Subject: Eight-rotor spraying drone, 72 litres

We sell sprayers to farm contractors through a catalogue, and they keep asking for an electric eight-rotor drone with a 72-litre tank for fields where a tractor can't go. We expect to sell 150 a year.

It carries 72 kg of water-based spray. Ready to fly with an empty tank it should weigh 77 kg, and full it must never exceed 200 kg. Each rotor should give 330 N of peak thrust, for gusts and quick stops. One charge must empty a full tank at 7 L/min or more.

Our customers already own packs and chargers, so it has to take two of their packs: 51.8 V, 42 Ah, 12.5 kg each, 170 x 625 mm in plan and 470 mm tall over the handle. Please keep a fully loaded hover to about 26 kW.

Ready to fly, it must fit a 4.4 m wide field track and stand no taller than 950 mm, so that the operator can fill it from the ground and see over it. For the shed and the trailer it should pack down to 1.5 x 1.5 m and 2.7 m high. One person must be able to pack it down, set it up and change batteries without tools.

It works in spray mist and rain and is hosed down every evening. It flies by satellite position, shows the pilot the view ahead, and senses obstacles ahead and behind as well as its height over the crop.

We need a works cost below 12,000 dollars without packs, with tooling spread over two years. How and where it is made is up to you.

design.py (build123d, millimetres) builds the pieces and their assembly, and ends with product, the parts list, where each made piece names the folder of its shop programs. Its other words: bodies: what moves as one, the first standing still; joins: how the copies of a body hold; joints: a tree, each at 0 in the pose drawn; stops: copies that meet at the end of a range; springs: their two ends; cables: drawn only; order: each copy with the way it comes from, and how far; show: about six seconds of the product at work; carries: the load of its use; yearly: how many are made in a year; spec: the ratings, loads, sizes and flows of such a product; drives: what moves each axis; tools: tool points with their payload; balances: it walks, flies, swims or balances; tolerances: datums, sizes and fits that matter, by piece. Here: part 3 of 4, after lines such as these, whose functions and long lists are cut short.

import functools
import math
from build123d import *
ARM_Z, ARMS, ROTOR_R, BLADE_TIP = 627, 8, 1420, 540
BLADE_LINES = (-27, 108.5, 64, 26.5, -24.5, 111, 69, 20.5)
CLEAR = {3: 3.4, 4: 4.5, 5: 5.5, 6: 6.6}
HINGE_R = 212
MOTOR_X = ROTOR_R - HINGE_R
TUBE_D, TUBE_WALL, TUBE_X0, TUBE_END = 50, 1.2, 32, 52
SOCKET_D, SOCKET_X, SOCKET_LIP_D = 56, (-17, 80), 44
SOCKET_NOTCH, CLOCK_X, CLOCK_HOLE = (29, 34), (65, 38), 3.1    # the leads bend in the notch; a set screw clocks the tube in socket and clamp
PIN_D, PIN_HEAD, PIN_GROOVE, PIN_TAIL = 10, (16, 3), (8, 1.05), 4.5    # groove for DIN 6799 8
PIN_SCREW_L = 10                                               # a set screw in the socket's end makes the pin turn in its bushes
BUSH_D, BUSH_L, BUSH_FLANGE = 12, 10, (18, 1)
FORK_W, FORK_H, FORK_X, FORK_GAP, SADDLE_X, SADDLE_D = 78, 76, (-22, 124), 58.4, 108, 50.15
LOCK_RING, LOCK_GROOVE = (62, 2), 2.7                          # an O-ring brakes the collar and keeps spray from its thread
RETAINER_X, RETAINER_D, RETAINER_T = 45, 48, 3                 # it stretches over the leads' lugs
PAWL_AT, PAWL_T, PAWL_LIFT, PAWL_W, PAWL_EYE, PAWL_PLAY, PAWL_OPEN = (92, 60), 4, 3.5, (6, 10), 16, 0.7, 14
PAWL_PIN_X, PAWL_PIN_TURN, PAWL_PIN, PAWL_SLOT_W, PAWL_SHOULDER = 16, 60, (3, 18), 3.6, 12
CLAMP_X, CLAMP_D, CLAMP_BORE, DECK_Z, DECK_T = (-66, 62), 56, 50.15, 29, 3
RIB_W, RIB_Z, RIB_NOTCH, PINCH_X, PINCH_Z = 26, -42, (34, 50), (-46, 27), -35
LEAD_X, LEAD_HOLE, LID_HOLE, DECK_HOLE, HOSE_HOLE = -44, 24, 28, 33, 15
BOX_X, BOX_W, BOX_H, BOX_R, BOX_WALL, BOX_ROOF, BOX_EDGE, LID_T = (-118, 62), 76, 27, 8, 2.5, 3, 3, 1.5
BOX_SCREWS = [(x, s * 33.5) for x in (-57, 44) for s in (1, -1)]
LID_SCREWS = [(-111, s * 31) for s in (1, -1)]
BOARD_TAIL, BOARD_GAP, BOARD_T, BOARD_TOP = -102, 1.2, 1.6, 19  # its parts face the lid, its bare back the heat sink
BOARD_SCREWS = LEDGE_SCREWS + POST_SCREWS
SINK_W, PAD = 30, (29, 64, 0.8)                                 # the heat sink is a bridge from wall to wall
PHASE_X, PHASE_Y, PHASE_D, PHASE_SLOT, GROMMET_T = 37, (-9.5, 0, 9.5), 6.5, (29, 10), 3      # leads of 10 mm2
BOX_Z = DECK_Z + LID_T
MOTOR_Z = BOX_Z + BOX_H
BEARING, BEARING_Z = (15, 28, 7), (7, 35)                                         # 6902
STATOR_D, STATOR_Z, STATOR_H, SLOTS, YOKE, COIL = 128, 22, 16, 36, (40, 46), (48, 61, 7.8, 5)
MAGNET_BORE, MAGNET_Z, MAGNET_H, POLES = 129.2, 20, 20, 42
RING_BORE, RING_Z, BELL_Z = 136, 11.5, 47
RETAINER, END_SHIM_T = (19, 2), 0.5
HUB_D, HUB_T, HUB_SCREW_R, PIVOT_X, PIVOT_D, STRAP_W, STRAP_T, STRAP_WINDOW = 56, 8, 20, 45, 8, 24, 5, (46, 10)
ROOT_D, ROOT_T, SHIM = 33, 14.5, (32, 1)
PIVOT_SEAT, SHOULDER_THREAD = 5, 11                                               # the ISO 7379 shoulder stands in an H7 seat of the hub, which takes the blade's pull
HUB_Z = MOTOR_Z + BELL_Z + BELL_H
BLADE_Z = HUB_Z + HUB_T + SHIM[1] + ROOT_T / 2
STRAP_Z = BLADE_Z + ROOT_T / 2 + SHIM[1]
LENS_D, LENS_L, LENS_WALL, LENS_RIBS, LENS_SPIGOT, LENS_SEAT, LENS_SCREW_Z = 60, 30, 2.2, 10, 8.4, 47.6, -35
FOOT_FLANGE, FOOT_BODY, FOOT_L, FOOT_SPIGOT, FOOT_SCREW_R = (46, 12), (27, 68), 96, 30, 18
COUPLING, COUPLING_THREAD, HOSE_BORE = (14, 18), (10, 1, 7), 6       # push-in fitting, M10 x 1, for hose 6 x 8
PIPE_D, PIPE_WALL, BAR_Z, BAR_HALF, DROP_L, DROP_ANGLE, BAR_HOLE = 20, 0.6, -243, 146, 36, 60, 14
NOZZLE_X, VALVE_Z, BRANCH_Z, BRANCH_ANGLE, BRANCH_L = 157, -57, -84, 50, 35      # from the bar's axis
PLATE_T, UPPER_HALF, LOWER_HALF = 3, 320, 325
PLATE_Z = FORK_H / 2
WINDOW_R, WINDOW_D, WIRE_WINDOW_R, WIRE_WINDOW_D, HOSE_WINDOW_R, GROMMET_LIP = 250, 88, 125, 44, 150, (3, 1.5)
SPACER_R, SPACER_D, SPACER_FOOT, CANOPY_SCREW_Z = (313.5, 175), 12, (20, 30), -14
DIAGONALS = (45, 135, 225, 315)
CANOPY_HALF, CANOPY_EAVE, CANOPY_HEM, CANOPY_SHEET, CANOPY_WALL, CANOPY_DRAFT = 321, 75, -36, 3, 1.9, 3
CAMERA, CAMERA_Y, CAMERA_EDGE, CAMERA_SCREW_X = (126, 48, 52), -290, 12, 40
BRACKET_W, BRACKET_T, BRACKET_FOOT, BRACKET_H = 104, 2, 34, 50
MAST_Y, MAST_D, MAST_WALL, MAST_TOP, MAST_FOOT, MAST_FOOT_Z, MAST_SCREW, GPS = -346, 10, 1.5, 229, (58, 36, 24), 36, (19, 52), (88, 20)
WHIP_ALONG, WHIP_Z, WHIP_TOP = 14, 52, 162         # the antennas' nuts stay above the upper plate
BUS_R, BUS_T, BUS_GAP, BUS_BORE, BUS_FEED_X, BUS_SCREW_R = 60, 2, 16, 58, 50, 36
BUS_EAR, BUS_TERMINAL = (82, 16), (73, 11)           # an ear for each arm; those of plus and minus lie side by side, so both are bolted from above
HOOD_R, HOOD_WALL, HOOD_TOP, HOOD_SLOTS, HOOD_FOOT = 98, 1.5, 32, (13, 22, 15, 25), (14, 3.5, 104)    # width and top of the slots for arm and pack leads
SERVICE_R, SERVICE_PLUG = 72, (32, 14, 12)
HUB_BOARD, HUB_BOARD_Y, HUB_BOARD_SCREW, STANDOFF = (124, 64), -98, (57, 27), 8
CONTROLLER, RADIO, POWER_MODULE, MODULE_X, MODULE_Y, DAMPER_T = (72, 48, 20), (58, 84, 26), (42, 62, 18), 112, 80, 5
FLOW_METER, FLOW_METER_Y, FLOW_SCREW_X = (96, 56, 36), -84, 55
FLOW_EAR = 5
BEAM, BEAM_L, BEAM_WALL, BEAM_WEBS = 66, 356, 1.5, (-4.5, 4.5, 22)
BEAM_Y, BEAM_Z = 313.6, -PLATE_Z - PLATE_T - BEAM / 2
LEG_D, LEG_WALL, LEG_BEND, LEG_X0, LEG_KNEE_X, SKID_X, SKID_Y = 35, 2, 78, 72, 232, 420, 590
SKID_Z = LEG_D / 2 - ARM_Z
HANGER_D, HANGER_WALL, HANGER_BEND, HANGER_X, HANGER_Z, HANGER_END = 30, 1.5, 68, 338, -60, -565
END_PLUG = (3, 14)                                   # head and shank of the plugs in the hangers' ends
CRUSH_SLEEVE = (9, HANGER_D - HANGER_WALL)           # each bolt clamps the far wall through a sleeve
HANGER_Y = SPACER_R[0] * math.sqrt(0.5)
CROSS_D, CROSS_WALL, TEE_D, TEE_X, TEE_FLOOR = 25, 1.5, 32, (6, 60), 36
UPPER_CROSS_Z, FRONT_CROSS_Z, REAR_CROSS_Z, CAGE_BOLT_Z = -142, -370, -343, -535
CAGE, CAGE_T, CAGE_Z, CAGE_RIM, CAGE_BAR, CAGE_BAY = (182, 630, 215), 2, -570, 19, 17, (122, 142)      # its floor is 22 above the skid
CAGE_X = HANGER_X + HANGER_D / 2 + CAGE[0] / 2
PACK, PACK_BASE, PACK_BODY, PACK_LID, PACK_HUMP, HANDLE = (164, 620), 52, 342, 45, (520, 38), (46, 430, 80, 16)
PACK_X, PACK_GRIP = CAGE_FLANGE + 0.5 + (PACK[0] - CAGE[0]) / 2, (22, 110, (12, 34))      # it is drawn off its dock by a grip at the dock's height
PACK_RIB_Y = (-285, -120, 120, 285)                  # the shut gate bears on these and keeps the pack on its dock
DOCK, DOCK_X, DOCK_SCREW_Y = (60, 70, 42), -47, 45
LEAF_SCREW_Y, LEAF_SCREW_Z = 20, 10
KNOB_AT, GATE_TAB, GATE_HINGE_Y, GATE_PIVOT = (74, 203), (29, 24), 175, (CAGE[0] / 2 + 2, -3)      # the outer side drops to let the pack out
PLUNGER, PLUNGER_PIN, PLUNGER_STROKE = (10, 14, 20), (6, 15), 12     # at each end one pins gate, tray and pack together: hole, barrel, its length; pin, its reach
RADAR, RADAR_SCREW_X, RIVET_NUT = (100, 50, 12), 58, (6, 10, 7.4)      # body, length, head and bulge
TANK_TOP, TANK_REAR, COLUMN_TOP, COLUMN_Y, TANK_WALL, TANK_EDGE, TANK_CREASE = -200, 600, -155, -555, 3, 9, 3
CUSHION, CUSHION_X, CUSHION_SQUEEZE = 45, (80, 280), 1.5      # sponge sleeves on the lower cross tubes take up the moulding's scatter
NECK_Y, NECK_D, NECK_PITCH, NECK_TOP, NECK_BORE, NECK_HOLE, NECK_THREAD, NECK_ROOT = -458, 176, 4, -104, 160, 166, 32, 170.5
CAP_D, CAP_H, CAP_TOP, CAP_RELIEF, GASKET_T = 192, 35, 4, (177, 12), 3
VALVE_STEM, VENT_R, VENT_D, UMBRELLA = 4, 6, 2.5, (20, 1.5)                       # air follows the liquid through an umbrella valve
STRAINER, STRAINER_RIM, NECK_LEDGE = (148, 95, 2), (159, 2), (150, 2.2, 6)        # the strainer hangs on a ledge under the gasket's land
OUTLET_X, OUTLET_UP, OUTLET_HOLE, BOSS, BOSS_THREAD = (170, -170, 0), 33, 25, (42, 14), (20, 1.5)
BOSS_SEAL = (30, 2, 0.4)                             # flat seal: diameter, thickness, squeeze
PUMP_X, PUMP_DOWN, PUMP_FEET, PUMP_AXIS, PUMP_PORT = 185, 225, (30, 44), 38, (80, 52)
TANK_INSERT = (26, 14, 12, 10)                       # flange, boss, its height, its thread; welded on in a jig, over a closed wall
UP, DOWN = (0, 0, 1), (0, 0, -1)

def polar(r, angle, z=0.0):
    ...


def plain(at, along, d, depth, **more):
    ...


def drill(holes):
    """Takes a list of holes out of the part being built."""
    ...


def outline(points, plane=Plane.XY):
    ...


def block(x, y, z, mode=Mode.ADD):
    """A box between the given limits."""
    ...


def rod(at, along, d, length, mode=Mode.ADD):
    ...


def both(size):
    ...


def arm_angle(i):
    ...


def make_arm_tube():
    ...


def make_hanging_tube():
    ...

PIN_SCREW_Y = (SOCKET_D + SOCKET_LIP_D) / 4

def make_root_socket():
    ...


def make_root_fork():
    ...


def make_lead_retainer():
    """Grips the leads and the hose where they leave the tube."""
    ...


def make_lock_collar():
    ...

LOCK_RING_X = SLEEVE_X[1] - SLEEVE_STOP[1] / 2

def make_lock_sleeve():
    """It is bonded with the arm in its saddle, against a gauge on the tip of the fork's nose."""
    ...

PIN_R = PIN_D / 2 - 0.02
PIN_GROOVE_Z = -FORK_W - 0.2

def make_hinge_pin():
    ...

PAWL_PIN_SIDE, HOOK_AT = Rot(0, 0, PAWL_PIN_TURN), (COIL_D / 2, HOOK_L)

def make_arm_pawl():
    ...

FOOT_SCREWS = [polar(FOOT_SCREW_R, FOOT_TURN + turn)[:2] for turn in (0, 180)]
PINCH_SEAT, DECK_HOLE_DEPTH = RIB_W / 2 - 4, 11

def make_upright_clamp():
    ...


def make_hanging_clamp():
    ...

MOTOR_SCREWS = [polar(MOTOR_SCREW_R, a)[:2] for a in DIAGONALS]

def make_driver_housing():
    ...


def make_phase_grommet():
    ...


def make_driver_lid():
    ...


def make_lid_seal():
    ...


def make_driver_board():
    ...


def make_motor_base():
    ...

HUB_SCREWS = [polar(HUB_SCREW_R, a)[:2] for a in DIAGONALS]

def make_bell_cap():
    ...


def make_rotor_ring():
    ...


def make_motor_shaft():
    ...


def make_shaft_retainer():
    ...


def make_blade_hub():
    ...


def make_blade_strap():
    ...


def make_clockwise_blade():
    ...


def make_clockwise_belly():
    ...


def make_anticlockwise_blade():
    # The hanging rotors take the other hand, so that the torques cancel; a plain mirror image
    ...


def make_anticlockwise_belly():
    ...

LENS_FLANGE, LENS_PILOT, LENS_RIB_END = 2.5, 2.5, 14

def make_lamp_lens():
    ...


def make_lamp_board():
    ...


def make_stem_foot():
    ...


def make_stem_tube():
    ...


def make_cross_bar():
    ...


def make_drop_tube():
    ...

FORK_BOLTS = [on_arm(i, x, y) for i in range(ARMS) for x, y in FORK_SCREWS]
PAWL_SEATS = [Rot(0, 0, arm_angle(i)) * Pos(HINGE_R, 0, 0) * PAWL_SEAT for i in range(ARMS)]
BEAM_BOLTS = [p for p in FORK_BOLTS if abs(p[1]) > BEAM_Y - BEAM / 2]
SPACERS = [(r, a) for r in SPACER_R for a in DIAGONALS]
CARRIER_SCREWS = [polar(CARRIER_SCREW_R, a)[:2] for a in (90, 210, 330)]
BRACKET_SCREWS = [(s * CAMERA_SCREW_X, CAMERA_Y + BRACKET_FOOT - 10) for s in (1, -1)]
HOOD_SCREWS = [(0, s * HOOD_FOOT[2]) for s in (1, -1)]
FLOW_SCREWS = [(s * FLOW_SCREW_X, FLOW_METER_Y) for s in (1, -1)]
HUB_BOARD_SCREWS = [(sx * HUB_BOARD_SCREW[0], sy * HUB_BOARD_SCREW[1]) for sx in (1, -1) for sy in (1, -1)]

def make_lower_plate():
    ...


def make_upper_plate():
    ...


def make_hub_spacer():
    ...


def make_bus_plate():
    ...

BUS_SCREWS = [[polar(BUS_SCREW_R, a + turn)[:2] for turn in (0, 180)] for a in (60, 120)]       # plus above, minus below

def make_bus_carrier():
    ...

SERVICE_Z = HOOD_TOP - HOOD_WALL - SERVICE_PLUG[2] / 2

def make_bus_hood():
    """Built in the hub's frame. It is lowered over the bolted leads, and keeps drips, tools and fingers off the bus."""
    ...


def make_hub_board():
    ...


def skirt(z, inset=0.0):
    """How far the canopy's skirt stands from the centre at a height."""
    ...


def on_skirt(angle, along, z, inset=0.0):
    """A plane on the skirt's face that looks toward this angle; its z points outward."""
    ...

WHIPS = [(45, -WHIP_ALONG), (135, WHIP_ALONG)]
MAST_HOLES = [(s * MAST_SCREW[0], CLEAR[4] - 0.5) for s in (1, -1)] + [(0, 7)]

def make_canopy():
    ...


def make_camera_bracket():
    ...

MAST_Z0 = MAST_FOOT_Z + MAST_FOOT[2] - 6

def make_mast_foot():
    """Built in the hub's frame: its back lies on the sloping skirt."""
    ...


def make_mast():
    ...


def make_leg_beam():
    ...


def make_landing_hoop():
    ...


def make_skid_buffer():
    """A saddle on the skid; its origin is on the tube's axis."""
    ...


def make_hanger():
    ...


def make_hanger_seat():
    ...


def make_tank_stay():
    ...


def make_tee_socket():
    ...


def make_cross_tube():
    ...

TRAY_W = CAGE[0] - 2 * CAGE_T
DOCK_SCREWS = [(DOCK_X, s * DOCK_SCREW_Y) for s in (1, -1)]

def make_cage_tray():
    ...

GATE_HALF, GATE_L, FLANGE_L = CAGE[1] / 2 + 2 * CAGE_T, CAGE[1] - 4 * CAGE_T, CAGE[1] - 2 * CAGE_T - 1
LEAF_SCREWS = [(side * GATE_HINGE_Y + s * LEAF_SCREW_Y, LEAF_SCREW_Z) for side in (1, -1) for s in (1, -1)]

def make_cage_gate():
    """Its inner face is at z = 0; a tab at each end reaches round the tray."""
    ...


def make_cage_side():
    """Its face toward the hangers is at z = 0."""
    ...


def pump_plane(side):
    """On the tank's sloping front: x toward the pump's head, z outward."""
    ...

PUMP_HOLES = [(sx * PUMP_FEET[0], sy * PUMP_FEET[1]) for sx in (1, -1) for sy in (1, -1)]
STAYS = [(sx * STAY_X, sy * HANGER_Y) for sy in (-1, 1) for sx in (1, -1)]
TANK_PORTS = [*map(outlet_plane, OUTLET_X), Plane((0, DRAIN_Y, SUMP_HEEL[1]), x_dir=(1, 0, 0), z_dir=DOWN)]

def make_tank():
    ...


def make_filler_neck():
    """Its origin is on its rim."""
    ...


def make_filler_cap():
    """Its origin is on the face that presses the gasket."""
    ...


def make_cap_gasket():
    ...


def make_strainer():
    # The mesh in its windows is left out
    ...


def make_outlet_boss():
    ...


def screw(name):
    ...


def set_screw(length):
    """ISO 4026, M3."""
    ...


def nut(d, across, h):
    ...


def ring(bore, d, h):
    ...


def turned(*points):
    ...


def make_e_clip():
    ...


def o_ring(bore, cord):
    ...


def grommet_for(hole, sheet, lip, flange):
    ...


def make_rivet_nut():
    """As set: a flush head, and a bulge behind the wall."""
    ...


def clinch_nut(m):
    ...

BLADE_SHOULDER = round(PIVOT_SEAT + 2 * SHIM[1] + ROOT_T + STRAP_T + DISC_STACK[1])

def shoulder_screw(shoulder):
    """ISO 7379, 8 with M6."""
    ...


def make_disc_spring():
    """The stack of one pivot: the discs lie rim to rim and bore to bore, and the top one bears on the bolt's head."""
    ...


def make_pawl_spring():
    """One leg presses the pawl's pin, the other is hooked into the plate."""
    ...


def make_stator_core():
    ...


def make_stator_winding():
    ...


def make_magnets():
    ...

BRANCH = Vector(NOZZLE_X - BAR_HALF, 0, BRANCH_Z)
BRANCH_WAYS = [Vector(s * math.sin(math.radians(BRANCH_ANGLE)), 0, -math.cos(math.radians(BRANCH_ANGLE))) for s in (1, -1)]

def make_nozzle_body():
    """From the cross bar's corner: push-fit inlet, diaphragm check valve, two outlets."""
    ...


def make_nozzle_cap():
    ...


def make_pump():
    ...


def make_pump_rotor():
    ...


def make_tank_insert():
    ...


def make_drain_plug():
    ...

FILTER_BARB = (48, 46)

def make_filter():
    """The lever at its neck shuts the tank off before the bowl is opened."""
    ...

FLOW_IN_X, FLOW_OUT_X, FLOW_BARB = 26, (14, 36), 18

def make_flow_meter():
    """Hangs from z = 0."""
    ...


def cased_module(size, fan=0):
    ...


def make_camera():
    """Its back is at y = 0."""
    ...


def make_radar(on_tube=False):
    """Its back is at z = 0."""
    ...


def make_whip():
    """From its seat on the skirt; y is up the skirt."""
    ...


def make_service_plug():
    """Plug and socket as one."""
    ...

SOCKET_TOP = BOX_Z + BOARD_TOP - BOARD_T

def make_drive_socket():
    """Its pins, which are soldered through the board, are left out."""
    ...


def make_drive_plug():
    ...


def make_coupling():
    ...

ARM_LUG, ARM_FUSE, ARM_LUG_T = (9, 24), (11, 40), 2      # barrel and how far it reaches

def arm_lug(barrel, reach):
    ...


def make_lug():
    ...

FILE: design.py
def make_pack_base():
    (w, length), (deep, wide, (low, high)), guide = PACK, PACK_GRIP, CAGE[1] / 2 - CAGE_T - 0.5
    with BuildPart() as base:
        block(both(w + 1), both(length + 1), (0, PACK_BASE))
        chamfer(base.edges().filter_by(Axis.Z), 3)
        extrude(outline([(-40, length / 2), (-40, -length / 2), (-20, -guide), (20, -guide), (40, -length / 2), (40, length / 2), (20, guide), (-20, guide)], Plane.XY.offset(3)), amount=PACK_BASE - 3)
        for y in PACK_RIB_Y:
            block((0, TRAY_W / 2 - PACK_X - 0.5), (y - 8, y + 8), (3, PACK_BASE))
        block((-w, DOCK_X - PACK_X + DOCK[0] / 2 + 0.5), both(2 * DOCK_SCREW_Y + 18), (0, DOCK[2]), Mode.SUBTRACT)
        block((w / 2 - deep, w), both(wide), (low, high), Mode.SUBTRACT)
        block((w / 2 - deep, w / 2 - 5), both(wide), (high, high + 12), Mode.SUBTRACT)
    return base.part


def make_pack_case():
    with BuildPart() as case:
        block(both(PACK[0]), both(PACK[1]), (PACK_BASE, PACK_BODY))
        fillet(case.edges().filter_by(Axis.Z), 4)
        drill([plain((KNOB_AT[0] - PACK_X, s * PACK[1] / 2, KNOB_AT[1] - CAGE_T), (0, -s, 0), CLEAR[6], 10) for s in (1, -1)])
    return case.part


def arch(length, rise):
    return Face(Wire([Edge.make_three_point_arc((0, -length / 2, 0), (0, 0, rise), (0, length / 2, 0)), Edge.make_line((0, length / 2, 0), (0, -length / 2, 0))]))


LATCH, DISPLAY = (46, 30, 26), (62, 3, 14)
LATCH_Y = HANDLE[1] / 2 + 4
GAUGE_AT, GAUGE_PANEL, GAUGE_PITCH = (PACK[0] / 2 - 23, 190, 1), (34, 124), 18


def make_pack_gauge():
    """Four lamps and a button on one light guide, from the panel's face."""
    with BuildPart() as gauge:
        block(both(16), both(104), (-5, -2))
        for k, d in enumerate((7, 7, 7, 7, 14)):
            rod((0, (k - 2) * GAUGE_PITCH + d - 7, -2), UP, d, 3)
    return gauge.part


def make_pack_lid():
    w, length, (strap, span, rise, thick), gauge = PACK[0] + 6, PACK[1] + 4, HANDLE, make_pack_gauge()
    with BuildPart() as lid:
        block(both(w), both(length), (-PACK_LID, 0))
        chamfer(lid.edges().group_by(Axis.Z)[-1], 3)
        extrude(arch(*PACK_HUMP), amount=w / 2 - 4, both=True)
        extrude(Pos(0, 0, 10) * (arch(span, rise - 10) - arch(span - 110, rise - 10 - thick)), amount=strap / 2, both=True)
        for s in (1, -1):
            with Locations((0, s * (length / 2 - 30), 0)):
                Box(112, 22, 10, mode=Mode.SUBTRACT)
            with Locations((0, s * LATCH_Y, 14)):
                Box(*LATCH, align=(Align.CENTER, Align.CENTER, Align.MIN), mode=Mode.SUBTRACT)
        add(Pos(GAUGE_AT) * gauge, mode=Mode.SUBTRACT)
        block((GAUGE_AT[0] - GAUGE_PANEL[0] / 2, w), [GAUGE_AT[1] + y for y in both(GAUGE_PANEL[1])], (GAUGE_AT[2], PACK_HUMP[1]), Mode.SUBTRACT)
        with Locations((0, (length - DISPLAY[1]) / 2, -PACK_LID / 2)):
            Box(*DISPLAY, mode=Mode.SUBTRACT)
    return lid.part


def make_dock():
    with BuildPart() as dock:
        Box(*DOCK, align=(Align.CENTER, Align.CENTER, Align.MIN))
        chamfer(dock.edges().group_by(Axis.Z)[-1], 3)
        block(both(20), both(2 * DOCK_SCREW_Y + 14), (0, 10))
        drill([plain((0, s * DOCK_SCREW_Y, 0), UP, 5, 10) for s in (1, -1)])
    return dock.part


def make_hinge_leaf(fixed):
    """About its pin, which lies along Y."""
    with BuildPart() as leaf:
        block((-21, 0) if fixed else (-2, 0), both(60), (1, 3) if fixed else (0, 19))
        rod((0, -15 if fixed else -30, 0), (0, 1, 0), 7.4, 30 if fixed else 60, Mode.SUBTRACT)
        if fixed:
            for y in (-30, 15):
                rod((0, y, 0), (0, 1, 0), 6, 15)
            rod((0, -30, 0), (0, 1, 0), 3, 60)
        else:
            block((-2, 0), both(29.6), (0, 19))
            rod((0, -14.8, 0), (0, 1, 0), 6, 29.6)
            rod((0, -30, 0), (0, 1, 0), 3.1, 60, Mode.SUBTRACT)
            drill([plain((0, s * LEAF_SCREW_Y, LEAF_SCREW_Z - GATE_PIVOT[1]), (-1, 0, 0), CLEAR[4], 2) for s in (1, -1)])
    return leaf.part


PLUNGER_COLLAR = (2, 5)


def make_knob_barrel():
    """From the outer face of the gate's tab."""
    (hole, d, length), bore, (low, high) = PLUNGER, PLUNGER_PIN[0] / 2 + 0.05, PLUNGER_COLLAR
    return turned((bore, -CAGE_T), (hole / 2 + 0.04, -CAGE_T), (hole / 2 + 0.04, 0), (d / 2, 0), (d / 2, length), (bore, length), (bore, high + PLUNGER_STROKE), (5, high + PLUNGER_STROKE), (5, low), (bore, low))


def make_knob():
    """Its spring is left out."""
    r, reach, top, (low, high) = PLUNGER_PIN[0] / 2, PLUNGER_PIN[1], PLUNGER[2] + 0.3, PLUNGER_COLLAR
    return turned((0, -reach), (r - 1, -reach), (r, 1.5 - reach), (r, low), (4.8, low), (4.8, high), (r, high), (r, top), (6, top), (6, top + 5), (10, top + 8), (10, top + 12), (8, top + 14), (0, top + 14))


# ================================================================ Places
FRAME = Pos(0, 0, ARM_Z)
OVER = Rot(180, 0, 0)
ROOTS = [FRAME * Rot(0, 0, arm_angle(i)) * Pos(HINGE_R, 0, 0) for i in range(ARMS)]
TUBES = [root * Rot(180 * (i % 2), 0, 0) for i, root in enumerate(ROOTS)]
UNITS = [tube * Pos(MOTOR_X, 0, 0) for tube in TUBES]
MOTORS = [unit * Pos(0, 0, MOTOR_Z) for unit in UNITS]
ROTORS = [unit * Rot(0, 0, (-1) ** i * (BLADE_LINES[i] - arm_angle(i))) for i, unit in enumerate(UNITS)]
PIVOTS = [rotor * Rot(0, 0, turn) * Pos(PIVOT_X, 0, 0) for rotor in ROTORS for turn in (0, 180)]
STEMS = [UNITS[i] * Rot(0, 0, -arm_angle(i)) for i in range(0, ARMS, 2)]
CORNERS = [stem * Rot(0, 0, turn) * Pos(BAR_HALF, 0, BAR_Z) for stem in STEMS for turn in (0, 180)]
SIDES = [FRAME * Rot(0, 0, turn) for turn in (0, 180)]
BUFFERS = [side * Pos(SKID_X, s * (CAGE[1] - CAGE_T) / 2, SKID_Z) for side in SIDES for s in (1, -1)]
CAGES = [side * Pos(CAGE_X, 0, CAGE_Z) for side in SIDES]
PACKS = [cage * Pos(PACK_X, 0, CAGE_T) for cage in CAGES]
PUMPS = [FRAME * pump_plane(s).location for s in (1, -1)]
CROSSES = [(-HANGER_Y, UPPER_CROSS_Z), (HANGER_Y, UPPER_CROSS_Z), (-HANGER_Y, FRONT_CROSS_Z), (HANGER_Y, REAR_CROSS_Z)]
DECK = FRAME * Pos(0, 0, PLATE_Z + PLATE_T)
BELLY = FRAME * Pos(0, 0, -PLATE_Z - PLATE_T)
NECK = FRAME * Pos(0, NECK_Y, NECK_TOP)
BUS_SIDES = [FRAME, FRAME * Rot(0, 180, 0)]
GASKET_SQUEEZE = 0.5


def facing(at, way, x=None):
    """A place whose z points this way."""
    return Plane(at, x_dir=x, z_dir=way).location


OUTLETS = [FRAME * port.location for port in TANK_PORTS]
INSERTS = [*[pump * Pos(x, y, 0) for pump in PUMPS for x, y in PUMP_HOLES], *[FRAME * Pos(x, y, TANK_TOP) for x, y in STAYS]]
RADARS = [side * facing((0, -BEAM_Y - BEAM / 2, BEAM_Z), (0, -1, 0), (1, 0, 0)) for side in SIDES]
GROUND_RADAR = FRAME * Pos(0, HANGER_Y, REAR_CROSS_Z - CROSS_D / 2) * OVER
LUGS = [side * Rot(0, 0, turn) * Pos(BUS_FEED_X, 0, BUS_GAP / 2 + BUS_T) for side in BUS_SIDES for turn in (0, 180)]
PLUS_EARS, MINUS_EARS = ([FRAME * Rot(0, 0, arm_angle(i)) * Pos(BUS_TERMINAL[0], pole * BUS_TERMINAL[1], (pole * (BUS_GAP + BUS_T) + BUS_T) / 2) for i in range(ARMS)] for pole in (1, -1))
WHIP_SEATS = [FRAME * on_skirt(a, along, WHIP_Z).location for a, along in WHIPS]
KNOBS = [cage * facing((KNOB_AT[0], s * GATE_HALF, KNOB_AT[1]), (0, s, 0)) for cage in CAGES for s in (1, -1)]
GATE_HINGES = [cage * Pos(GATE_PIVOT[0], s * GATE_HINGE_Y, GATE_PIVOT[1]) for cage in CAGES for s in (1, -1)]
TEE_BOLTS = [(s, y, z, CAGE_T if z == FRONT_CROSS_Z else 0) for y, z in CROSSES for s in (1, -1)]
CAGE_NUTS = [(s, y, z) for s in (1, -1) for y, z in ((-HANGER_Y, CAGE_BOLT_Z), (HANGER_Y, CAGE_BOLT_Z), (HANGER_Y, FRONT_CROSS_Z))]
PAWLS = [DECK * seat for seat in PAWL_SEATS]
SERVICE_PLUGS = [FRAME * Rot(0, 0, a) * Pos(SERVICE_R, 0, SERVICE_Z) for a in DIAGONALS]
MODULES = [DECK * Pos(-MODULE_X, 8, 0), DECK * Pos(0, MODULE_Y, 0) * Rot(0, 0, -90)]
RADAR_NUTS = [p * Pos(s * RADAR_SCREW_X, 0, 0) for p in (*RADARS, GROUND_RADAR) for s in (1, -1)]
LEAF_NUTS = [p * facing((TRAY_W / 2, y, z), (-1, 0, 0)) for p in CAGES for y, z in LEAF_SCREWS]
SLEEVES = [*[FRAME * Pos(polar(SPACER_R[0], a, HANGER_Z - HANGER_D / 2)) for a in DIAGONALS],
           *[FRAME * facing((s * (HANGER_X + HANGER_D / 2), y, z), (-s, 0, 0)) for s, y, z, *_ in TEE_BOLTS + CAGE_NUTS]]
LOWER_WINDOWS = [*[BELLY * Pos(polar(WIRE_WINDOW_R, a)) for a in DIAGONALS], *[BELLY * Pos(polar(HOSE_WINDOW_R, arm_angle(i))) for i in range(0, ARMS, 2)]]
UPPER_WINDOWS = [DECK * Pos(polar(WIRE_WINDOW_R, a, -PLATE_T)) for a in DIAGONALS]
WIDE_WINDOWS = [*[BELLY * Pos(polar(WINDOW_R, a)) for a in (0, 180)], DECK * Pos(0, -WINDOW_R, -PLATE_T)]
FILTERS = [p * Pos(0, 0, BOSS[1] + BOSS_SEAL[1] - BOSS_SEAL[2]) for p in OUTLETS]
METER = BELLY * Pos(0, FLOW_METER_Y, 12 - FLOW_METER[2])
CAP = NECK * Pos(0, 0, GASKET_T - GASKET_SQUEEZE)
# Hose ends: from the tip of each barb toward its root
WIDE_ENDS = [*[p * facing((FILTER_BARB[1] - 3, 0, FILTER_BARB[0]), (-1, 0, 0)) for p in FILTERS[:2]],
             *[p * facing((PUMP_PORT[0], s * (PUMP_PORT[1] - 3), PUMP_AXIS), (0, -s, 0)) for p in PUMPS for s in (1, -1)],
             *[METER * facing((s * FLOW_IN_X, 3 - FLOW_METER[1] / 2 - FLOW_BARB, 0), (0, 1, 0)) for s in (1, -1)]]

# Screws in tapped metal are set with thread locker
SCREWS = {"Fork screw": "ISO7380 M5x12", "Lower fork screw": "ISO7380 M5x12", "Beam bolt": "ISO4762 M5x80", "Spacer top screw": "ISO7380 M5x12", "Spacer foot screw": "ISO7380 M6x16",
          "Hanger bolt": "ISO4762 M6x50", "Tee bolt": "ISO7380 M6x45", "Cage bolt": "ISO7380 M6x40", "Stay bolt": "ISO4762 M5x65", "Pump screw": "ISO7380 M5x12",
          "Motor screw": "ISO4762 M4x12", "Housing screw": "ISO4762 M4x12", "Lid screw": "ISO7380 M3x8", "Board screw": "ISO4762 M3x6", "Pinch screw": "ISO4762 M4x20",
          "Shaft screw": "ISO7380 M5x12", "Blade hub screw": "ISO7380 M4x16", "Lens screw": "ISO7380 M3x8", "Stem screw": "ISO4762 M4x20", "Canopy screw": "ISO7380 M4x10",
          "Carrier screw": "ISO7380 M4x12", "Bus screw": "ISO4762 M4x12", "Lug screw": "ISO4762 M6x10", "Camera screw": "ISO4762 M4x8", "Bracket screw": "ISO7380 M3x5",
          "Flow meter screw": "ISO4762 M3x8", "Hub board screw": "ISO4762 M3x6", "Mast screw": "TAPPING 3.5x13", "Radar screw": "ISO7380 M4x12",
          "Dock screw": "ISO7380 M5x10", "Leaf screw": "ISO7380 M4x6", "Terminal screw": "ISO4762 M5x8", "Hood screw": "ISO4762 M3x6"}

if __name__ == "__main__":
    S = {name: screw(size) for name, size in SCREWS.items()}
    tube, hanging_tube, socket, fork, collar, pin, clip = make_arm_tube(), make_hanging_tube(), make_root_socket(), make_root_fork(), make_lock_collar(), make_hinge_pin(), make_e_clip()
    lead_retainer, phase_grommet, lid_seal, drive_socket, drive_plug = make_lead_retainer(), make_phase_grommet(), make_lid_seal(), make_drive_socket(), make_drive_plug()
    sleeve, gate, fixed_leaf, moving_leaf = make_lock_sleeve(), make_cage_gate(), make_hinge_leaf(True), make_hinge_leaf(False)
    pawl, pawl_screw, pawl_spring, pawl_washer = make_arm_pawl(), shoulder_screw(PAWL_SHOULDER), make_pawl_spring(), ring(PIVOT_D + 0.2, PAWL_EYE, PAWL_LIFT)
    pawl_pin = turned((0, 0), (1.2, 0), (PAWL_PIN[0] / 2, 0.3), (PAWL_PIN[0] / 2, PAWL_PIN[1] - 0.3), (1.2, PAWL_PIN[1]), (0, PAWL_PIN[1]))
    clocking_screw, pin_screw = set_screw(4), set_screw(PIN_SCREW_L)
    bush = turned((PIN_D / 2 + 0.02, -BUSH_FLANGE[1]), (BUSH_FLANGE[0] / 2, -BUSH_FLANGE[1]), (BUSH_FLANGE[0] / 2, 0), (BUSH_D / 2 + 0.015, 0), (BUSH_D / 2 + 0.015, BUSH_L - 1), (PIN_D / 2 + 0.02, BUSH_L - 1))
    upright_clamp, hanging_clamp, housing, lid, driver_board = make_upright_clamp(), make_hanging_clamp(), make_driver_housing(), make_driver_lid(), make_driver_board()
    grommet, window_grommet, wide_grommet = grommet_for(LID_HOLE, LID_T, 2, 1.5), grommet_for(WIRE_WINDOW_D, PLATE_T, *GROMMET_LIP), grommet_for(WINDOW_D, PLATE_T, *GROMMET_LIP)
    pad = Box(*PAD, align=(Align.CENTER, Align.CENTER, Align.MIN))
    base, bell, rotor_ring, shaft, retainer = make_motor_base(), make_bell_cap(), make_rotor_ring(), make_motor_shaft(), make_shaft_retainer()
    core, winding, magnets = make_stator_core(), make_stator_winding(), make_magnets()
    inner_ring, outer_ring, end_shim = ring(BEARING[0], 19.2, BEARING[2]), ring(19.3, BEARING[1], BEARING[2]), ring(15.2, 19.2, END_SHIM_T)
    blade_hub, strap, blade_bolt, shim = make_blade_hub(), make_blade_strap(), shoulder_screw(BLADE_SHOULDER), ring(PIVOT_D + 0.2, *SHIM)
    disc_spring = make_disc_spring()
    blades, bellies = (make_clockwise_blade(), make_anticlockwise_blade()), (make_clockwise_belly(), make_anticlockwise_belly())
    lens, lamp_board, lens_seal, lock_ring = make_lamp_lens(), make_lamp_board(), o_ring(47, 1.5), o_ring(*LOCK_RING)
    stem_foot, stem, bar, drop, nozzle, nozzle_cap = make_stem_foot(), make_stem_tube(), make_cross_bar(), make_drop_tube(), make_nozzle_body(), make_nozzle_cap()
    spacer, bus_plate, lug, lug_nut, terminal_nut = make_hub_spacer(), make_bus_plate(), make_lug(), clinch_nut(6), clinch_nut(5)
    minus_lug, arm_fuse, service_plug, power_module = arm_lug(*ARM_LUG), arm_lug(*ARM_FUSE), make_service_plug(), cased_module(POWER_MODULE)
    standoff = turned((0, -4), (1.5, -4), (1.5, 0), (2.75, 0), (2.75, STANDOFF), (1.5, STANDOFF), (1.5, 2), (0, 2))
    gps = turned((MAST_D / 2 + 0.05, -12), (9, -12), (9, 0), (GPS[0] / 2 - 4, 0), (GPS[0] / 2, 5), (GPS[0] / 2, 11), (GPS[0] / 2 - 6, 17), (20, GPS[1]), (0, GPS[1]), (0, 0), (MAST_D / 2 + 0.05, 0))
    whip, whip_nut, radar = make_whip(), nut(6, 8, 2), make_radar()
    beam, hoop, hanger, seat, cross, tee, stay = make_leg_beam(), make_landing_hoop(), make_hanger(), make_hanger_seat(), make_cross_tube(), make_tee_socket(), make_tank_stay()
    tray, cage_side, dock, knob, lock_nut = make_cage_tray(), make_cage_side(), make_dock(), make_knob(), nut(6, 10, 7)
    skid_buffer = make_skid_buffer()
    knob_barrel, leaf_nut, rivet_nut, crush_sleeve = make_knob_barrel(), clinch_nut(4), make_rivet_nut(), ring(CLEAR[6] - 0.1, *CRUSH_SLEEVE)
    pack_base, pack_case, pack_lid, latch = make_pack_base(), make_pack_case(), make_pack_lid(), cased_module(LATCH)
    gauge, display = make_pack_gauge(), Box(*DISPLAY)
    tank_insert, cushion = make_tank_insert(), ring(CROSS_D - 0.5, CUSHION, CUSHION_X[1] - CUSHION_X[0])
    umbrella = turned((0, -UMBRELLA[1]), (UMBRELLA[0] / 4, -UMBRELLA[1]), (UMBRELLA[0] / 2, -0.5), (UMBRELLA[0] / 2, 0), (VALVE_STEM / 2, 0), (VALVE_STEM / 2, CAP_TOP), (VALVE_STEM / 2 + 0.6, CAP_TOP),
                      (1, CAP_TOP + 2), (0, CAP_TOP + 2))
    bore = HANGER_D / 2 - HANGER_WALL + 0.04
    end_plug = turned((0, -END_PLUG[0]), (HANGER_D / 2 - 2, -END_PLUG[0]), (HANGER_D / 2, 0), (bore, 0), (bore, END_PLUG[1] - 2), (bore - 1, END_PLUG[1]), (bore - 2, END_PLUG[1]), (bore - 2, 0), (0, 0))
    boss_seal, coupling, wide_end = ring(BOSS_THREAD[0], *BOSS_SEAL[:2]), make_coupling(), ring(12, 17, 10)
    pump, pump_rotor, boss, outlet_filter = make_pump(), make_pump_rotor(), make_outlet_boss(), make_filter()
    level_sensor = turned((0, -40), (6, -40), (6, -14), (10, -14), (10, 0), (15, 0), (15, 22), (5, 30), (0, 30))

    assembly = Compound(children=[
        BELLY * make_lower_plate(),  # Lower plate-1
        FRAME * Pos(0, 0, PLATE_Z) * make_upper_plate(),  # Upper plate-1
        FRAME * make_canopy(),  # Canopy-1
        *[FRAME * Rot(0, 0, a) * Pos(r, 0, -PLATE_Z) * spacer for r, a in SPACERS],  # Hub spacer
        *[DECK * Pos(polar(r, a)) * S["Spacer top screw"] for r, a in SPACERS],  # Spacer top screw
        *[BELLY * Pos(polar(SPACER_R[1], a)) * OVER * S["Spacer foot screw"] for a in DIAGONALS],  # Spacer foot screw
        *[FRAME * facing(polar(skirt(CANOPY_SCREW_Z - 3.8), a, CANOPY_SCREW_Z), polar(1, a)) * S["Canopy screw"] for a in DIAGONALS],  # Canopy screw
        *[DECK * Pos(p) * S["Fork screw"] for p in FORK_BOLTS],  # Fork screw
        *[BELLY * Pos(p) * OVER * S["Lower fork screw"] for p in FORK_BOLTS if p not in BEAM_BOLTS],  # Lower fork screw
        *[p * fork for p in ROOTS],  # Root fork
        *[p * facing((0, s * FORK_GAP / 2, 0), (0, s, 0)) * bush for p in ROOTS for s in (1, -1)],  # Hinge bush
        *[p * facing((0, FORK_W / 2 + 0.1, 0), (0, 1, 0)) * pin for p in ROOTS],  # Hinge pin
        *[p * facing((0, FORK_W / 2 + 0.1 + PIN_GROOVE_Z - 1.02, 0), (0, 1, 0), (0, 0, -1)) * clip for p in ROOTS],  # Pin clip
        *[p * socket for p in ROOTS],  # Root socket
        *[p * facing((RETAINER_X, 0, 0), (1, 0, 0), (0, 1, 0)) * lead_retainer for p in ROOTS],  # Lead retainer
        *[p * sleeve for p in ROOTS],  # Lock sleeve
        *[p * collar for p in ROOTS],  # Lock collar
        *[p * facing((LOCK_RING_X, 0, 0), (1, 0, 0)) * lock_ring for p in ROOTS],  # Collar seal
        *[p * facing((x, SOCKET_D / 2 - 0.1, 0), (0, 1, 0)) * clocking_screw for root, unit in zip(ROOTS, UNITS) for p, x in zip((root, unit), CLOCK_X)],  # Clocking screw
        *[p * facing((-PIN_R - PIN_SCREW_L, PIN_SCREW_Y, 0), (-1, 0, 0)) * pin_screw for p in ROOTS],  # Pin screw
        *[p * pawl_washer for p in PAWLS],  # Pawl washer
        *[p * Pos(0, 0, PAWL_LIFT) * pawl for p in PAWLS],  # Arm pawl
        *[p * PAWL_PIN_SIDE * Pos(PAWL_PIN_X, 0, 0.5 - PLATE_T) * pawl_pin for p in PAWLS],  # Pawl pin
        *[p * PAWL_PIN_SIDE * pawl_spring for p in PAWLS],  # Pawl spring
        *[p * Pos(0, 0, PAWL_SHOULDER) * pawl_screw for p in PAWLS],  # Pawl screw
        *[p * Pos(0, 0, -PLATE_T) * OVER * lock_nut for p in PAWLS],  # Pawl nut
        *[p * window_grommet for p in LOWER_WINDOWS + UPPER_WINDOWS],  # Window grommet
        *[p * wide_grommet for p in WIDE_WINDOWS],  # Wide grommet
        *[p * tube for p in TUBES[::2]],  # Arm tube
        *[p * hanging_tube for p in TUBES[1::2]],  # Hanging tube
        *[p * upright_clamp for p in UNITS[::2]],  # Upright clamp
        *[p * hanging_clamp for p in UNITS[1::2]],  # Hanging clamp
        *[p * facing((x, PINCH_SEAT, PINCH_Z), (0, 1, 0)) * S["Pinch screw"] for p in UNITS for x in PINCH_X],  # Pinch screw
        *[p * Pos(0, 0, DECK_Z) * lid for p in UNITS],  # Driver lid
        *[p * Pos(LEAD_X, 0, DECK_Z) * grommet for p in UNITS],  # Lead grommet
        *[p * Pos(0, 0, BOX_Z) * lid_seal for p in UNITS],  # Lid seal
        *[p * Pos(0, 0, BOX_Z) * housing for p in UNITS],  # Driver housing
        *[p * Pos(PHASE_X, 0, z) * phase_grommet for p in MOTORS for z in (-BOX_ROOF, 0)],  # Phase grommet
        *[p * Pos(x, y, DECK_Z - DECK_T) * OVER * S["Housing screw"] for p in UNITS for x, y in BOX_SCREWS],  # Housing screw
        *[p * Pos(x, y, DECK_Z) * OVER * S["Lid screw"] for p in UNITS for x, y in LID_SCREWS],  # Lid screw
        *[p * Pos(0, 0, BOX_Z + BOARD_TOP) * OVER * driver_board for p in UNITS],  # Driver board
        *[p * Pos(LEAD_X, 0, 0) * drive_socket for p in UNITS],  # Drive socket
        *[p * Pos(LEAD_X, 0, 0) * drive_plug for p in UNITS],  # Drive plug
        *[p * Pos(x, y, SOCKET_TOP) * OVER * S["Board screw"] for p in UNITS for x, y in BOARD_SCREWS],  # Board screw
        *[p * Pos(0, 0, BOX_Z + BOARD_TOP) * pad for p in UNITS],  # Thermal pad
        *[p * base for p in MOTORS],  # Motor base
        *[p * Pos(x, y, -BOX_ROOF) * OVER * S["Motor screw"] for p in MOTORS for x, y in MOTOR_SCREWS],  # Motor screw
        *[p * Pos(0, 0, STATOR_Z) * core for p in MOTORS],  # Stator core
        *[p * Pos(0, 0, STATOR_Z) * winding for p in MOTORS],  # Stator winding
        *[p * Pos(0, 0, z) * outer_ring for p in MOTORS for z in BEARING_Z],  # Bearing outer ring
        *[p * Pos(0, 0, z) * inner_ring for p in MOTORS for z in BEARING_Z],  # Bearing inner ring
        *[p * Pos(0, 0, BEARING_Z[0] - END_SHIM_T) * shaft for p in MOTORS],  # Motor shaft
        *[p * Pos(0, 0, BEARING_Z[0] - END_SHIM_T) * end_shim for p in MOTORS],  # Bearing shim
        *[p * Pos(0, 0, BEARING_Z[0] - END_SHIM_T - RETAINER[1]) * retainer for p in MOTORS],  # Shaft retainer
        *[p * Pos(0, 0, BEARING_Z[0] - END_SHIM_T - RETAINER[1]) * OVER * S["Shaft screw"] for p in MOTORS],  # Shaft screw
        *[p * Pos(0, 0, MOTOR_Z + BELL_Z) * bell for p in ROTORS],  # Bell cap
        *[p * Pos(0, 0, RING_Z) * rotor_ring for p in MOTORS],  # Rotor ring
        *[p * Pos(0, 0, MAGNET_Z) * magnets for p in MOTORS],  # Rotor magnets
        *[p * Pos(0, 0, HUB_Z) * blade_hub for p in ROTORS],  # Blade hub
        *[p * Pos(x, y, HUB_Z + HUB_T) * S["Blade hub screw"] for p in ROTORS for x, y in HUB_SCREWS],  # Blade hub screw
        *[p * Pos(0, 0, STRAP_Z) * strap for p in ROTORS],  # Blade strap
        *[p * Pos(0, 0, STRAP_Z + STRAP_T) * disc_spring for p in PIVOTS],  # Disc spring
        *[p * Pos(0, 0, HUB_Z + HUB_T - PIVOT_SEAT + BLADE_SHOULDER) * blade_bolt for p in PIVOTS],  # Blade bolt
        *[p * Pos(0, 0, z) * shim for p in PIVOTS for z in (HUB_Z + HUB_T, STRAP_Z - SHIM[1])],  # Blade washer
        *[p * Pos(0, 0, BLADE_Z) * blades[0] for k, p in enumerate(PIVOTS) if k % 4 < 2],  # Clockwise blade
        *[p * Pos(0, 0, BLADE_Z) * OVER * blades[1] for k, p in enumerate(PIVOTS) if k % 4 > 1],  # Anticlockwise blade
        *[p * Pos(0, 0, BLADE_Z) * bellies[0] for k, p in enumerate(PIVOTS) if k % 4 < 2],  # Clockwise belly
        *[p * Pos(0, 0, BLADE_Z) * OVER * bellies[1] for k, p in enumerate(PIVOTS) if k % 4 > 1],  # Anticlockwise belly
        *[p * facing((TUBE_END, 0, 0), (1, 0, 0), (0, 1, 0)) * lamp_board for p in UNITS],  # Lamp board

        *[p * facing((CLAMP_X[1] - 3.25, 0, 0), (1, 0, 0)) * lens_seal for p in UNITS],  # Lens seal
        *[p * Pos(CLAMP_X[1], 0, 0) * lens for p in UNITS],  # Lamp lens
        *[p * facing((CLAMP_X[1] + LENS_FLANGE, 0, LENS_SCREW_Z), (1, 0, 0)) * S["Lens screw"] for p in UNITS],  # Lens screw
        *[p * Pos(0, 0, RIB_Z) * stem_foot for p in STEMS],  # Stem foot
        *[p * Pos(x, y, RIB_Z - FOOT_FLANGE[1]) * OVER * S["Stem screw"] for p in UNITS[::2] for x, y in FOOT_SCREWS],  # Stem screw
        *[p * Pos(0, 0, BAR_Z) * stem for p in STEMS],  # Stem tube
        *[p * Pos(0, 0, BAR_Z) * bar for p in STEMS],  # Cross bar
        *[p * Rot(0, DROP_ANGLE, 0) * drop for p in CORNERS],  # Drop tube
        *[p * nozzle for p in CORNERS],  # Nozzle body
        *[p * facing(BRANCH + way * BRANCH_L, way, way.cross(Vector(0, 1, 0))) * nozzle_cap for p in CORNERS for way in BRANCH_WAYS],  # Nozzle cap
        FRAME * make_bus_carrier(),  # Bus carrier-1
        *[BELLY * Pos(p) * OVER * S["Carrier screw"] for p in CARRIER_SCREWS],  # Carrier screw
        *[p * Pos(0, 0, BUS_GAP / 2) * bus_plate for p in BUS_SIDES],  # Bus plate
        *[p * Pos(x, y, BUS_GAP / 2 + BUS_T) * S["Bus screw"] for p in BUS_SIDES for x, y in BUS_SCREWS[0]],  # Bus screw
        *[p * Pos(0, 0, -BUS_T) * OVER * terminal_nut for p in PLUS_EARS + MINUS_EARS],  # Terminal nut
        *[p * arm_fuse for p in PLUS_EARS],  # Arm fuse
        *[p * minus_lug for p in MINUS_EARS],  # Arm lug
        *[p * Pos(0, 0, ARM_LUG_T) * S["Terminal screw"] for p in PLUS_EARS + MINUS_EARS],  # Terminal screw
        FRAME * make_bus_hood(),  # Bus hood-1
        *[FRAME * Pos(x, y, HOOD_FOOT[1] - PLATE_Z) * S["Hood screw"] for x, y in HOOD_SCREWS],  # Hood screw
        *[p * service_plug for p in SERVICE_PLUGS],  # Service plug
        *[p * lug for p in LUGS],  # Cable lug
        *[p * Pos(0, 0, 2.5) * S["Lug screw"] for p in LUGS],  # Lug screw
        *[p * Pos(0, 0, -BUS_T) * OVER * lug_nut for p in LUGS],  # Lug nut
        DECK * cased_module((*CONTROLLER[:2], DAMPER_T)),  # Damping pad-1
        DECK * Pos(0, 0, DAMPER_T) * cased_module(CONTROLLER),  # Flight controller-1
        DECK * Pos(MODULE_X, 8, 0) * cased_module(RADIO, fan=40),  # Radio-1
        *[p * power_module for p in MODULES],  # Power module
        *[DECK * Pos(x, HUB_BOARD_Y + y, 0) * standoff for x, y in HUB_BOARD_SCREWS],  # Standoff
        DECK * Pos(0, HUB_BOARD_Y, STANDOFF) * make_hub_board(),  # Hub board-1
        *[DECK * Pos(x, HUB_BOARD_Y + y, STANDOFF + BOARD_T) * S["Hub board screw"] for x, y in HUB_BOARD_SCREWS],  # Hub board screw
        FRAME * Pos(0, CAMERA_Y, -PLATE_Z) * make_camera_bracket(),  # Camera bracket-1
        *[FRAME * Pos(x, y, BRACKET_T - PLATE_Z) * S["Bracket screw"] for x, y in BRACKET_SCREWS],  # Bracket screw
        FRAME * Pos(0, CAMERA_Y, 0) * make_camera(),  # Camera-1
        *[FRAME * facing((s * CAMERA_SCREW_X, CAMERA_Y + BRACKET_T, 0), (0, 1, 0)) * S["Camera screw"] for s in (1, -1)],  # Camera screw
        FRAME * make_mast_foot(),  # Mast foot-1
        *[FRAME * on_skirt(-90, x, MAST_SCREW[1], CANOPY_WALL).location * OVER * S["Mast screw"] for x, _ in MAST_HOLES[:2]],  # Mast screw
        FRAME * Pos(0, MAST_Y, MAST_Z0 + 8) * make_mast(),  # Mast-1
        FRAME * Pos(0, MAST_Y, MAST_TOP - GPS[1]) * gps,  # Satellite antenna-1
        *[p * whip for p in WHIP_SEATS],  # Rod antenna
        *[p * Pos(0, 0, -CANOPY_WALL - 2) * whip_nut for p in WHIP_SEATS],  # Antenna nut
        BELLY * Pos(0, FLOW_METER_Y, 0) * make_flow_meter(),  # Flow meter-1
        *[BELLY * Pos(x, y, -FLOW_EAR) * OVER * S["Flow meter screw"] for x, y in FLOW_SCREWS],  # Flow meter screw
        *[p * Pos(0, -BEAM_Y, BEAM_Z) * beam for p in SIDES],  # Leg beam
        *[BELLY * Pos(x, y, -BEAM) * OVER * S["Beam bolt"] for x, y in BEAM_BOLTS],  # Beam bolt
        *[p * hoop for p in SIDES],  # Landing hoop
        *[p * skid_buffer for p in BUFFERS],  # Skid buffer
        *[p * radar for p in RADARS],  # Obstacle radar
        *[p * OVER * rivet_nut for p in RADAR_NUTS],  # Rivet nut
        *[p * Pos(0, 0, 3) * S["Radar screw"] for p in RADAR_NUTS],  # Radar screw
        *[FRAME * Pos(0, s * HANGER_Y, 0) * hanger for s in (-1, 1)],  # Hanger
        *[FRAME * Pos(polar(SPACER_R[0], a, HANGER_Z)) * seat for a in DIAGONALS],  # Hanger seat
        *[FRAME * Pos(x, y, HANGER_END) * end_plug for y in (-HANGER_Y, HANGER_Y) for x in (-HANGER_X, HANGER_X)],  # End plug
        *[p * crush_sleeve for p in SLEEVES],  # Crush sleeve
        *[FRAME * Pos(polar(SPACER_R[0], a, HANGER_Z - HANGER_D / 2)) * OVER * S["Hanger bolt"] for a in DIAGONALS],  # Hanger bolt
        *[FRAME * Pos(0, y, z) * cross for y, z in CROSSES],  # Cross tube
        *[FRAME * facing((s * CUSHION_X[0], y, z), (s, 0, 0)) * cushion for y, z in CROSSES[2:] for s in (1, -1)],  # Tank cushion
        *[FRAME * facing((s * HANGER_X, y, z), (-s, 0, 0), UP) * tee for s, y, z, _ in TEE_BOLTS],  # Tee socket
        *[FRAME * facing((s * (HANGER_X + HANGER_D / 2 + t), y, z), (s, 0, 0)) * S["Tee bolt"] for s, y, z, t in TEE_BOLTS],  # Tee bolt
        GROUND_RADAR * make_radar(on_tube=True),  # Ground radar-1
        *[p * tray for p in CAGES],  # Cage tray
        *[p * facing((-CAGE[0] / 2, 0, 0), (1, 0, 0), (0, 1, 0)) * cage_side for p in CAGES],  # Cage side
        *[p * facing((TRAY_W / 2, 0, 0), (1, 0, 0), (0, 1, 0)) * gate for p in CAGES],  # Cage gate
        *[p * fixed_leaf for p in GATE_HINGES],  # Hinge leaf
        *[p * moving_leaf for p in GATE_HINGES],  # Gate leaf
        *[p * facing((GATE_PIVOT[0], y, z), (1, 0, 0)) * S["Leaf screw"] for p in CAGES for y, z in LEAF_SCREWS],  # Leaf screw
        *[p * leaf_nut for p in LEAF_NUTS],  # Leaf nut
        *[FRAME * facing((s * (HANGER_X + HANGER_D / 2 + CAGE_T), y, z), (s, 0, 0)) * S["Cage bolt"] for s, y, z in CAGE_NUTS],  # Cage bolt
        *[FRAME * facing((s * (HANGER_X - HANGER_D / 2), y, z), (-s, 0, 0)) * lock_nut for s, y, z in CAGE_NUTS],  # Cage nut
        *[p * Pos(DOCK_X, 0, CAGE_T) * dock for p in CAGES],  # Pack dock
        *[p * Pos(x, y, 0) * OVER * S["Dock screw"] for p in CAGES for x, y in DOCK_SCREWS],  # Dock screw
        *[p * knob_barrel for p in KNOBS],  # Knob barrel
        *[p * knob for p in KNOBS],  # Pack knob
        *[p * pack_base for p in PACKS],  # Pack base
        *[p * pack_case for p in PACKS],  # Pack case
        *[p * Pos(0, 0, PACK_BODY + PACK_LID) * pack_lid for p in PACKS],  # Pack lid
        *[p * Pos(0, s * LATCH_Y, PACK_BODY + PACK_LID + 14) * latch for p in PACKS for s in (1, -1)],  # Pack button
        *[p * Pos(0, 0, PACK_BODY + PACK_LID) * Pos(GAUGE_AT) * gauge for p in PACKS],  # Pack gauge
        *[p * Pos(0, (PACK[1] + 4 - DISPLAY[1]) / 2, PACK_BODY + PACK_LID / 2) * display for p in PACKS],  # Pack display
        FRAME * make_tank(),  # Tank-1
        *[p * tank_insert for p in INSERTS],  # Tank insert
        *[FRAME * Pos(x, y, UPPER_CROSS_Z) * OVER * stay for x, y in STAYS],  # Tank stay
        *[FRAME * Pos(x, y, UPPER_CROSS_Z + CROSS_D / 2) * S["Stay bolt"] for x, y in STAYS],  # Stay bolt
        NECK * make_filler_neck(),  # Filler neck-1
        NECK * Pos(0, 0, -NECK_LEDGE[1]) * make_strainer(),  # Strainer-1
        NECK * make_cap_gasket(),  # Cap gasket-1
        CAP * make_filler_cap(),  # Filler cap-1
        CAP * umbrella,  # Vent valve-1
        *[p * boss for p in OUTLETS],  # Outlet boss
        *[p * Pos(0, 0, BOSS[1]) * boss_seal for p in OUTLETS],  # Outlet seal
        *[p * outlet_filter for p in FILTERS[:2]],  # Outlet filter
        FILTERS[2] * level_sensor,  # Level sensor-1
        FILTERS[3] * make_drain_plug(),  # Drain plug-1
        *[p * Pos(0, 0, RIB_Z) * coupling for p in STEMS],  # Hose coupling
        *[p * wide_end for p in WIDE_ENDS],  # Feed hose end
        *[p * pump for p in PUMPS],  # Pump
        *[p * Pos(0, 0, PUMP_AXIS) * pump_rotor for p in PUMPS],  # Pump rotor
        *[p * Pos(0, 0, TANK_INSERT[2] + 5) * S["Pump screw"] for p in INSERTS[:8]],  # Pump screw
    ])


# ================================================================ Product
RED, BLACK, CARBON, GREY, DARK = "#c8262b anodised aluminium", "#232325 anodised aluminium", "#232426 paint", "#38393b paint", "#2b2c2e plastic"
MADE = {"Lower plate": ("aluminium 7075-T6", CARBON), "Upper plate": ("aluminium 7075-T6", CARBON), "Canopy": ("ASA", "#ee3a36 plastic"), "Hub spacer": ("aluminium 6061-T6", BLACK),
        "Root fork": ("aluminium 6061-T6", BLACK), "Hinge pin": ("stainless steel 303", "stainless steel"), "Root socket": ("aluminium 6061-T6", BLACK), "Lock collar": ("aluminium 6061-T6", BLACK),
        "Lock sleeve": ("aluminium 6061-T6", BLACK), "Arm pawl": ("aluminium 7075-T6", BLACK), "Cage gate": ("aluminium 5052-H32", GREY),
        "Arm tube": ("aluminium 7075-T6", CARBON), "Hanging tube": ("aluminium 7075-T6", CARBON), "Upright clamp": ("aluminium 6061-T6", RED), "Hanging clamp": ("aluminium 6061-T6", RED), "Driver lid": ("aluminium 5052-H32", RED),
        "Driver housing": ("aluminium 6061-T6", RED), "Driver board": ("FR4", "green plastic"), "Motor base": ("aluminium 6061-T6", RED), "Motor shaft": ("stainless steel 420", "steel"),
        "Shaft retainer": ("stainless steel 304", "stainless steel"), "Bell cap": ("aluminium 7075-T6", RED), "Rotor ring": ("mild steel S235", "#c8262b paint"),
        "Blade hub": ("aluminium 7075-T6", BLACK), "Blade strap": ("aluminium 7075-T6", BLACK),
        **dict.fromkeys(("Clockwise blade", "Anticlockwise blade", "Clockwise belly", "Anticlockwise belly"), ("PA6-GF30", "#505153 plastic")),
        "Lamp board": ("FR4", "green plastic"), "Lamp lens": ("PC", "#2fae45 plastic"), "Stem foot": ("aluminium 6061-T6", BLACK), "Stem tube": ("stainless steel 304", GREY),
        "Cross bar": ("stainless steel 304", GREY), "Drop tube": ("stainless steel 304", GREY), "Bus carrier": ("phenolic laminate", "#6b4a2e plastic"), "Bus plate": ("copper", "copper"), "Hub board": ("FR4", "green plastic"),
        "Camera bracket": ("aluminium 5052-H32", BLACK), "Mast foot": ("PA12", DARK), "Mast": ("aluminium 7075-T6", BLACK), "Leg beam": ("aluminium 6063-T6", BLACK),
        "Landing hoop": ("aluminium 6061-T6", GREY), "Skid buffer": ("rubber EPDM", "black rubber"), "Hanger": ("aluminium 6061-T6", GREY), "Hanger seat": ("aluminium 6061-T6", BLACK), "Cross tube": ("aluminium 7075-T6", GREY),
        "Tee socket": ("aluminium 6061-T6", "#2c3a55 anodised aluminium"), "Cage tray": ("aluminium 5052-H32", GREY), "Cage side": ("aluminium 5052-H32", GREY), "Tank": ("HDPE", "#bcbcbe plastic"),
        "Tank stay": ("aluminium 6061-T6", BLACK), "Cap gasket": ("rubber EPDM", "black rubber"), "Filler cap": ("PP", "#9cc97e plastic"), "Outlet boss": ("HDPE", "#bcbcbe plastic"),
        "Filler neck": ("HDPE", "#bcbcbe plastic"), "Lead retainer": ("rubber EPDM", "black rubber"), "Phase grommet": ("rubber EPDM", "black rubber"), "Lid seal": ("rubber EPDM", "black rubber"), "Bus hood": ("PA12", DARK)}


def thread(male, d, pitch, start, end):
    return {"male": male, "d": d, "pitch": pitch, "from": list(start), "to": list(end)}


def bought(name, finish=None, material=None, grams=None, threads=None, **more):
    facts = {"bought": name, "finish": finish, "material": material, "grams": grams, "threads": threads, **more}
    return {key: value for key, value in facts.items() if value is not None}


STATOR_UNIT = "frameless outrunner motor kit 128 x 16, 36 slots, 42 poles, 90 rpm/V, 52 V 90 A, 145 A peak"
PACK_UNIT = "smart lithium pack 14S 42 Ah 51.8 V with fuse, protection board, thermistor and CAN charge gauge"
PUMP_UNIT = "brushless motor 52 V 60 W with controller and diaphragm pump head, 5 L/min"
HINGE_UNIT = "butt hinge 60 x 40, one leaf drilled"
PLUNGER_UNIT = "knurled press-in spring index plunger with 6 pin, 12 stroke and rest position"
pieces = {name: {"folder": name.lower().replace(" ", "_"), "material": material, "finish": finish} for name, (material, finish) in MADE.items()}
pieces |= {name: bought(size, "blackened steel" if name in ("Blade hub screw", "Pump screw", "Stem screw", "Radar screw", "Canopy screw", "Leaf screw") else "stainless steel", "stainless steel 304") for name, size in SCREWS.items()}
pieces |= {
    "Hinge bush": bought("flanged plain bush 10 x 12 x 10", DARK, "acetal (POM)", 1), "Pin clip": bought("DIN6799 8", "stainless steel"),
    "Lead grommet": bought("grommet 24 x 28 x 1.5", "black rubber", "rubber EPDM", 2), "Thermal pad": bought("self-adhesive insulating thermal pad 29 x 64 x 1, 6 W/mK, drawn squeezed to 0.8", "grey rubber", "silicone", 5),
    "Drive socket": bought("sealed keyed board socket 60 V, two poles of 90 A (150 A peak) and five signal pins, IP67", DARK, "PPS-GF40", 12),
    "Drive plug": bought("sealed keyed cable plug 60 V, two poles of 90 A (150 A peak) and five signal pins, IP67", DARK, "PPS-GF40", 12),
    "Stator core": bought(STATOR_UNIT, "steel", "electrical steel M270-35A", 430), "Stator winding": bought(STATOR_UNIT, "copper", "copper", 240),
    "Rotor magnets": bought(STATOR_UNIT, "nickel", "neodymium", 175),
    "Bearing outer ring": bought("BEARING 6902"), "Bearing inner ring": bought("BEARING 6902"),
    "Bearing shim": bought("shim ring 15 x 19, 0.3 to 0.7 thick, picked to take up the end float", "steel", "steel DC01"),
    **{name: bought(f"ISO7379 shoulder screw 8 x {shoulder}, {end}", "blackened steel", "alloy steel 42CrMo4", None, [thread(True, 6, 1, (0, 0, -shoulder), (0, 0, -shoulder - SHOULDER_THREAD))])
       for name, shoulder, end in (("Blade bolt", BLADE_SHOULDER, "M6 with thread lock, 12.9"), ("Pawl screw", PAWL_SHOULDER, "M6"))},
    "Disc spring": bought("three disc springs 20 x 8.2 x 0.9 in series, 4.35 high when free, 740 N as fitted", "blackened steel", "spring steel"),
    "Pawl washer": bought("spacer washer 8.2 x 16 x 3.5", DARK, "acetal (POM)"), "Pin screw": bought("ISO4026 M3x10", "blackened steel"),
    "Pawl pin": bought("ISO2338 3x18", "stainless steel"), "Pawl nut": bought("ISO7040 M6", "stainless steel"), "Clocking screw": bought("ISO4026 M3x4", "blackened steel"),
    "Pawl spring": bought("torsion spring 1.3 x 10.2, 2.2 turns, wound up 28 degrees as fitted", "stainless steel", "stainless spring steel 301", flexible=True),
    "Collar seal": bought("ORING 62x2", "black rubber", "rubber NBR"),
    "Window grommet": bought("open grommet 38 x 44 x 3", "black rubber", "rubber EPDM"), "Wide grommet": bought("open grommet 82 x 88 x 3", "black rubber", "rubber EPDM"),
    "Crush sleeve": bought("spacer sleeve 6.5 x 9 x 28", "aluminium", "aluminium 7075-T6"), "Leaf nut": bought("CLINCH M4"),
    "End plug": bought("ribbed end plug for tube 30 x 1.5", DARK, "HDPE"),
    "Rivet nut": bought("flush rivet nut M4", "aluminium", "aluminium 5052-H32", None, [thread(False, 4, 0.7, (0, 0, 0), (0, 0, RIVET_NUT[1]))], set=True),
    "Service plug": bought("keyed two-pole plug and socket with 10 A fuse and ring-terminal tails, 60 V", "#e0a81e plastic", "PPS-GF40", 9),
    "Vent valve": bought("umbrella valve 20, opens at 3 mbar", "#b9d3a6 rubber", "silicone"), "Outlet seal": bought("flat seal 20 x 30 x 2", "black rubber", "rubber FKM"),
    # The length of hose on each barb and the ring round it are drawn as one
    "Feed hose end": bought("hose 10 x 14 with ear clip", "stainless steel", "TPU", 5),
    "Hose coupling": bought("push-in fitting for hose 8, M10 x 1 with seal", DARK, "acetal (POM)", 4, [thread(True, *COUPLING_THREAD[:2], (0, 0, 0), (0, 0, -COUPLING_THREAD[2]))]),
    "Blade washer": bought("PTFE washer 8 x 32 x 1", DARK, "PTFE", 2), "Lens seal": bought("ORING 47x1.5", "black rubber", "rubber NBR"),
    "Nozzle body": bought("twin nozzle body with push-fit inlet, 0.7 bar diaphragm check valve and screens", "#3a3b3d plastic", "acetal (POM)", 60,
                          [thread(True, 20, 1.5, BRANCH + w * BRANCH_L, BRANCH + w * (BRANCH_L + 14)) for w in BRANCH_WAYS]),
    "Nozzle cap": bought("nozzle cap M20 x 1.5 with 110 degree fan tip and seal", "#2450c8 plastic", "acetal (POM)", 14, [thread(False, 20, 1.5, (0, 0, 0), (0, 0, 14))]),
    "Strainer": bought("basket strainer 148 x 95, 30 mesh, for a tank neck", DARK, "PP", 80),
